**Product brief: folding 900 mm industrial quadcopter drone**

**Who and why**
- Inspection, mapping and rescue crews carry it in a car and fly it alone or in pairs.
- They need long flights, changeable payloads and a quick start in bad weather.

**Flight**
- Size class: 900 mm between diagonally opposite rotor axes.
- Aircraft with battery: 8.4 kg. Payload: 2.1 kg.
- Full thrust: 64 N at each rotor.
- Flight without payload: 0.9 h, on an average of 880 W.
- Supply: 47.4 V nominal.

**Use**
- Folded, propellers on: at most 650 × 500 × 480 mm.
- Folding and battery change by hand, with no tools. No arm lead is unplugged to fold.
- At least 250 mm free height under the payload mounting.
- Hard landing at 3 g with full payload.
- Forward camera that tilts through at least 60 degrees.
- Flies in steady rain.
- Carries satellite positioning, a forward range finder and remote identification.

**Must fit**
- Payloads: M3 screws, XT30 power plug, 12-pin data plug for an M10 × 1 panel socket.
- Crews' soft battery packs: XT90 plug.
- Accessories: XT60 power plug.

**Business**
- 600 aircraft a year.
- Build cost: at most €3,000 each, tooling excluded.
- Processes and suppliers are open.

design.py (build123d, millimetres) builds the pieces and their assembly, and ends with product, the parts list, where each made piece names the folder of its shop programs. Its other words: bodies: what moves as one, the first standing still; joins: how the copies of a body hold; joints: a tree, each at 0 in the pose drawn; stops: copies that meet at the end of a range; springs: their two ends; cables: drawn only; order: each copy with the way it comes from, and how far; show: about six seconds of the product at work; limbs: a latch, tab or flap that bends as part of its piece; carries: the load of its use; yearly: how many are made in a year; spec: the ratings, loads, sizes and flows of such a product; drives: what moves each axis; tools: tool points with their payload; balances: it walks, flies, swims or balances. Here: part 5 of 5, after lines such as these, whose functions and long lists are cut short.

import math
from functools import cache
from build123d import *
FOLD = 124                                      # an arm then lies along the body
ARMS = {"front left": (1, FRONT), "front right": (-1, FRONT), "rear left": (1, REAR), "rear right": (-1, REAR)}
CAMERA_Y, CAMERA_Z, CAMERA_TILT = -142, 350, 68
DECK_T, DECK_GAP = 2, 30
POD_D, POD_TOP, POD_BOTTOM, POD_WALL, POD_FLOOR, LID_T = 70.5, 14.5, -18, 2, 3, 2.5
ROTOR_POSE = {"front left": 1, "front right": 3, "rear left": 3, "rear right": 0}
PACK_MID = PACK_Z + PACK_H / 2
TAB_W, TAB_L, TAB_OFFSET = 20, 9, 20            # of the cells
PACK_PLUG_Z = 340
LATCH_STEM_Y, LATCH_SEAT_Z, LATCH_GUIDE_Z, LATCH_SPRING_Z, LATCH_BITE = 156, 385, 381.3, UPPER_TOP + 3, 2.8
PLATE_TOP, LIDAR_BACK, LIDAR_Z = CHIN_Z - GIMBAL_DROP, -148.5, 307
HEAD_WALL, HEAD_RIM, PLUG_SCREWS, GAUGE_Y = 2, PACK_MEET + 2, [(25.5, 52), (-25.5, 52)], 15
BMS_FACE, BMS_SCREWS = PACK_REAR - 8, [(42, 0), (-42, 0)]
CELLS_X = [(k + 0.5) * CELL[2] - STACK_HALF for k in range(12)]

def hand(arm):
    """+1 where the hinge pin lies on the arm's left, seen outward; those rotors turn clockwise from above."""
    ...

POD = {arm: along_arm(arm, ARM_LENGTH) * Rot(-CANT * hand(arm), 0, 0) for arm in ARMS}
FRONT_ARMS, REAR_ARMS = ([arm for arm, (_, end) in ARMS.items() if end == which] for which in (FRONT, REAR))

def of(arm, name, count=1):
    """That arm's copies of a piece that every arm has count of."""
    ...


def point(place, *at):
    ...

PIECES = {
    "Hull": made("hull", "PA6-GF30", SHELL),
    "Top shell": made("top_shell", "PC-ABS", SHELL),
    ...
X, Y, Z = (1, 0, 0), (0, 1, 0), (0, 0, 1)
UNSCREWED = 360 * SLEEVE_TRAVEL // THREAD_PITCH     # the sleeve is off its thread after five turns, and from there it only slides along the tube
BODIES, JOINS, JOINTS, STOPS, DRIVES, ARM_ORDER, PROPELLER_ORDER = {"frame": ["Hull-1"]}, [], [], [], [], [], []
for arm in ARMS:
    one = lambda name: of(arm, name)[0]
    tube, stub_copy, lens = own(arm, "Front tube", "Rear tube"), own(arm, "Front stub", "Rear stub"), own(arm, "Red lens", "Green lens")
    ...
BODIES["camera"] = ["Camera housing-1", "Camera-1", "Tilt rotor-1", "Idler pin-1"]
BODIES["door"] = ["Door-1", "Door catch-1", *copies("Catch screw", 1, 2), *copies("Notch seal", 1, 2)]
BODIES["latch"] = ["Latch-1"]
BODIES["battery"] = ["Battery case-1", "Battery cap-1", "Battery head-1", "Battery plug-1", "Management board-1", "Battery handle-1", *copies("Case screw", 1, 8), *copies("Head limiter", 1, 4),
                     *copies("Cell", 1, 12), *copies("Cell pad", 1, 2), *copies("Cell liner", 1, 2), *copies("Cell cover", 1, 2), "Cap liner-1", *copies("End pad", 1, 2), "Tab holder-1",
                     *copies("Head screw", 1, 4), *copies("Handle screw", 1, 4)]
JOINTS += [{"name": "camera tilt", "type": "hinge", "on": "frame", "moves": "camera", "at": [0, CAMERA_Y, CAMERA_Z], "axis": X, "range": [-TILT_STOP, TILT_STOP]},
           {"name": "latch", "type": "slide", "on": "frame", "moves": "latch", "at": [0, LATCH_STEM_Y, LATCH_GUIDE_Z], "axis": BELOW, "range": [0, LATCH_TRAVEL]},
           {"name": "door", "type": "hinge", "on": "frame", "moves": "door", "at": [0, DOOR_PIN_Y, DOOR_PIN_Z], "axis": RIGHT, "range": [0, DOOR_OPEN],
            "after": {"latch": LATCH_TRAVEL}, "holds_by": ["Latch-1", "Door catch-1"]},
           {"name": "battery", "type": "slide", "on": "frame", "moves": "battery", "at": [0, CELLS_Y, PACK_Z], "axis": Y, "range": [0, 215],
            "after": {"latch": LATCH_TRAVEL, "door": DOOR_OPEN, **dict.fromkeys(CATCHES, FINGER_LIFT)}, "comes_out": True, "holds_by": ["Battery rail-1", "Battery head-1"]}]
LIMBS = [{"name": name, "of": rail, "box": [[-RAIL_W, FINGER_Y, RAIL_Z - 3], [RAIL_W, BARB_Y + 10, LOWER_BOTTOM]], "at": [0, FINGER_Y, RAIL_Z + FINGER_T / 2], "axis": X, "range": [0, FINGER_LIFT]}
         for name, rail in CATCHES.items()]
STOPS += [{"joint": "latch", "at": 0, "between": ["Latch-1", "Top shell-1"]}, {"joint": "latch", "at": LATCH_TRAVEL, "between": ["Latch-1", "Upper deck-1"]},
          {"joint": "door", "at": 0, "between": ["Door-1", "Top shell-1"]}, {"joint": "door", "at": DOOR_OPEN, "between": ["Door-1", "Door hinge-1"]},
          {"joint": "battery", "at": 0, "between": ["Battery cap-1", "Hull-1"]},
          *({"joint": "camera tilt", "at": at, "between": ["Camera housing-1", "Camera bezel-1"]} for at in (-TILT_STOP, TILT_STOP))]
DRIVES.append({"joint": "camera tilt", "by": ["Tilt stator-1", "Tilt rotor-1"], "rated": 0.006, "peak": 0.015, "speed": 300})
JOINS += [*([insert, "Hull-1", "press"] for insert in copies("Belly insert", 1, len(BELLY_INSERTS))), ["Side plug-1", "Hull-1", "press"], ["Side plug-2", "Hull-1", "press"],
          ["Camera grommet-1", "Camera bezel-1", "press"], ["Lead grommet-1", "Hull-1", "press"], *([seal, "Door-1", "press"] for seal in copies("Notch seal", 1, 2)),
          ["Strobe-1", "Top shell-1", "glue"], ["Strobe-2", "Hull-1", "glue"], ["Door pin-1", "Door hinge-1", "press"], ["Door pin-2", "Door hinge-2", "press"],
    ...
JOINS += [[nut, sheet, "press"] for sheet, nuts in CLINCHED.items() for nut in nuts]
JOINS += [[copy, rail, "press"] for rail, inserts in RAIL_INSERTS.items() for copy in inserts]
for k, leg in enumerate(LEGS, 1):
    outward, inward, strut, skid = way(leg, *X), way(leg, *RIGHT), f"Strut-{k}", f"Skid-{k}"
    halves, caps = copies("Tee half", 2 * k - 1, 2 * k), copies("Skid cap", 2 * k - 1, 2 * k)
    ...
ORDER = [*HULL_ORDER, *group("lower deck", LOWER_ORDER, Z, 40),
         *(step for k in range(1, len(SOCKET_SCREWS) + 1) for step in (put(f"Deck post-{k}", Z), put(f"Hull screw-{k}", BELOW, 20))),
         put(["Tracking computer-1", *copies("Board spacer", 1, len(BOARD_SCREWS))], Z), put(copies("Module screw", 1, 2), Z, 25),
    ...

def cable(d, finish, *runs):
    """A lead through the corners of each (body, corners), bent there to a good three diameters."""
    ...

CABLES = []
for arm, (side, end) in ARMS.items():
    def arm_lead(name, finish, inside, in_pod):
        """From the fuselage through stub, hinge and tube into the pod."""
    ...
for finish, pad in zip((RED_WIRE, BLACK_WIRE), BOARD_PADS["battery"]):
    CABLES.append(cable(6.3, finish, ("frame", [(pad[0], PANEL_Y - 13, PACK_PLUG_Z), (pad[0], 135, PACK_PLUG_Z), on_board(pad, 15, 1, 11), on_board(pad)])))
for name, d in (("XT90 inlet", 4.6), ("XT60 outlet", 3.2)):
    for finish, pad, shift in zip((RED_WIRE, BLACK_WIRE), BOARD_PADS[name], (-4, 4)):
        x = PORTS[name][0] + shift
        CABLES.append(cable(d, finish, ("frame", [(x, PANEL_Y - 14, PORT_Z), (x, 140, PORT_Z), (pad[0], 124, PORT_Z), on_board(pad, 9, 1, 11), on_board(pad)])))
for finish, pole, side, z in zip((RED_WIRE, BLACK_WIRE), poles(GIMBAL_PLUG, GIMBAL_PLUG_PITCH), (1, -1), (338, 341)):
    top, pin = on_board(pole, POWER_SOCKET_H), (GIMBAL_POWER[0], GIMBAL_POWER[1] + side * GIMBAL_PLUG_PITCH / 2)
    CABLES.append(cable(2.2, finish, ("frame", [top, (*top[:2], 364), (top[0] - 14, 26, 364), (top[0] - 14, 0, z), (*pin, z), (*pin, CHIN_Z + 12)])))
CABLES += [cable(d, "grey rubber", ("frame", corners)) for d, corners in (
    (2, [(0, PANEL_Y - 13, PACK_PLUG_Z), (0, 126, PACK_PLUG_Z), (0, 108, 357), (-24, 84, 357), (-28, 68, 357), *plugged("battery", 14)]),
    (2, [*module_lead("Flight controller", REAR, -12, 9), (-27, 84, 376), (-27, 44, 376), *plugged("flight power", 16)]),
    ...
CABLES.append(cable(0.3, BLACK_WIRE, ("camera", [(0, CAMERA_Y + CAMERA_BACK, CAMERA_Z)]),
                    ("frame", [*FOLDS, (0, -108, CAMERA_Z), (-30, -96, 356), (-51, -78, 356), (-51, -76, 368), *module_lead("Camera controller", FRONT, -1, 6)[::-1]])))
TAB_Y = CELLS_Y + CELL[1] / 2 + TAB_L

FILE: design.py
tab = lambda k, way, y=0: (CELLS_X[k], TAB_Y + y, PACK_MID + TAB_OFFSET * way)
STRAPS = [[tab(k, (-1) ** k), tab(k, (-1) ** k, 4), tab(k + 1, (-1) ** k, 4), tab(k + 1, (-1) ** k)] for k in range(11)]
for (x, y, z), *_ in STRAPS:                    # a sense lead from a tab of each strap, by which the board guards and balances every cell
    z += math.copysign(6, PACK_MID - z)
    socket = (x / 2, BMS_FACE - 7, PACK_MID - 5 + 0.45 * (z - PACK_MID))
    CABLES.append(cable(0.8, "white rubber", ("battery", [(x, y, z), (x, y + 3, z), (socket[0], y + 7, socket[2]), socket])))
for side, k in ((-1, 0), (1, 11)):
    x, z = side * 31, PACK_MID - 16
    STRAPS += [[tab(k, -1), tab(k, -1, 5), (x, TAB_Y + 6.5, z), (x, BMS_FACE - 7, z)],
               [(side * 12, BMS_FACE - 0.8, PACK_MID + 21), (side * 12, BMS_FACE + 4.5, PACK_PLUG_Z), (side * 12, HEAD_RIM + 4, PACK_PLUG_Z)]]
CABLES += [cable(1, "copper", ("battery", corners)) for corners in STRAPS]

SPIN = lambda turns: {f"{arm} rotor": 360 * turns for arm in ARMS}
LOCKS = lambda angle: {f"{arm} lock": angle for arm in ARMS}
BLADE_FOLDS = lambda angle: {f"{arm} blade {k}": sign * angle for arm in ARMS for k, sign in ((1, 1), (2, -1))}
NESTED = FOLD - 2                               # the rear arms come to lie outside the front ones
PARKED = lambda front, rear: {f"{arm} rotor": SPIN(8)[f"{arm} rotor"] + hand(arm) * ROTOR_POSE[arm] + (front if arm in FRONT_ARMS else rear) for arm in ARMS}
ARM_FOLDS = lambda front, rear: {f"{arm} fold": front if arm in FRONT_ARMS else rear for arm in ARMS}

product = {
    "name": "Folding 900 mm industrial quadcopter",
    "yearly": 600,
    "pieces": PIECES,
    "bodies": BODIES,
    "joins": JOINS,
    "joints": JOINTS,
    "stops": STOPS,
    "drives": DRIVES,
    "limbs": LIMBS,
    "springs": [{"copy": "Latch spring-1", "from": ["frame", [0, LATCH_STEM_Y, LATCH_SPRING_Z]], "to": ["latch", [0, LATCH_STEM_Y, LATCH_SEAT_Z]]}],
    "tools": [{"on": "Gimbal plate-1", "at": [0, -99, PLATE_TOP - DECK_T], "payload_kg": 2.1}],
    "carries": [{"on": ["Gimbal plate-1"], "newtons": 21}],
    "balances": True,
    "cables": CABLES,
    "order": ORDER,
    "show": [{"move": {**SPIN(4), "camera tilt": CAMERA_TILT / 2}, "seconds": 1.5, "steady": True},
             {"move": {**SPIN(8), "camera tilt": -CAMERA_TILT / 2}, "seconds": 1.5, "steady": True},
             {"move": {**LOCKS(UNSCREWED), **BLADE_FOLDS(90), **PARKED(11, 0), "camera tilt": 0}, "seconds": 1},
             {"move": ARM_FOLDS(FOLD, 0), "seconds": 1},
             {"move": {**ARM_FOLDS(FOLD, NESTED), **PARKED(11, -9)}, "seconds": 1.2},
             {"move": {**ARM_FOLDS(FOLD, 0), **PARKED(11, 0)}, "seconds": 0.8},
             {"move": ARM_FOLDS(0, 0), "seconds": 0.8},
             {"move": {**LOCKS(0), **BLADE_FOLDS(0), **SPIN(8)}, "seconds": 0.8}],
    "spec": {"size": [None, None, 425], "grams": 8400, "volts": 47.4, "watts": 880, "run_hours": 0.9,
             "loads": [{"on": pod, "newtons": 64, "way": Z, "at": point(POD[arm], 0, 0, POD_BOTTOM)} for arm in ARMS for pod in of(arm, "Pod housing")]},
}
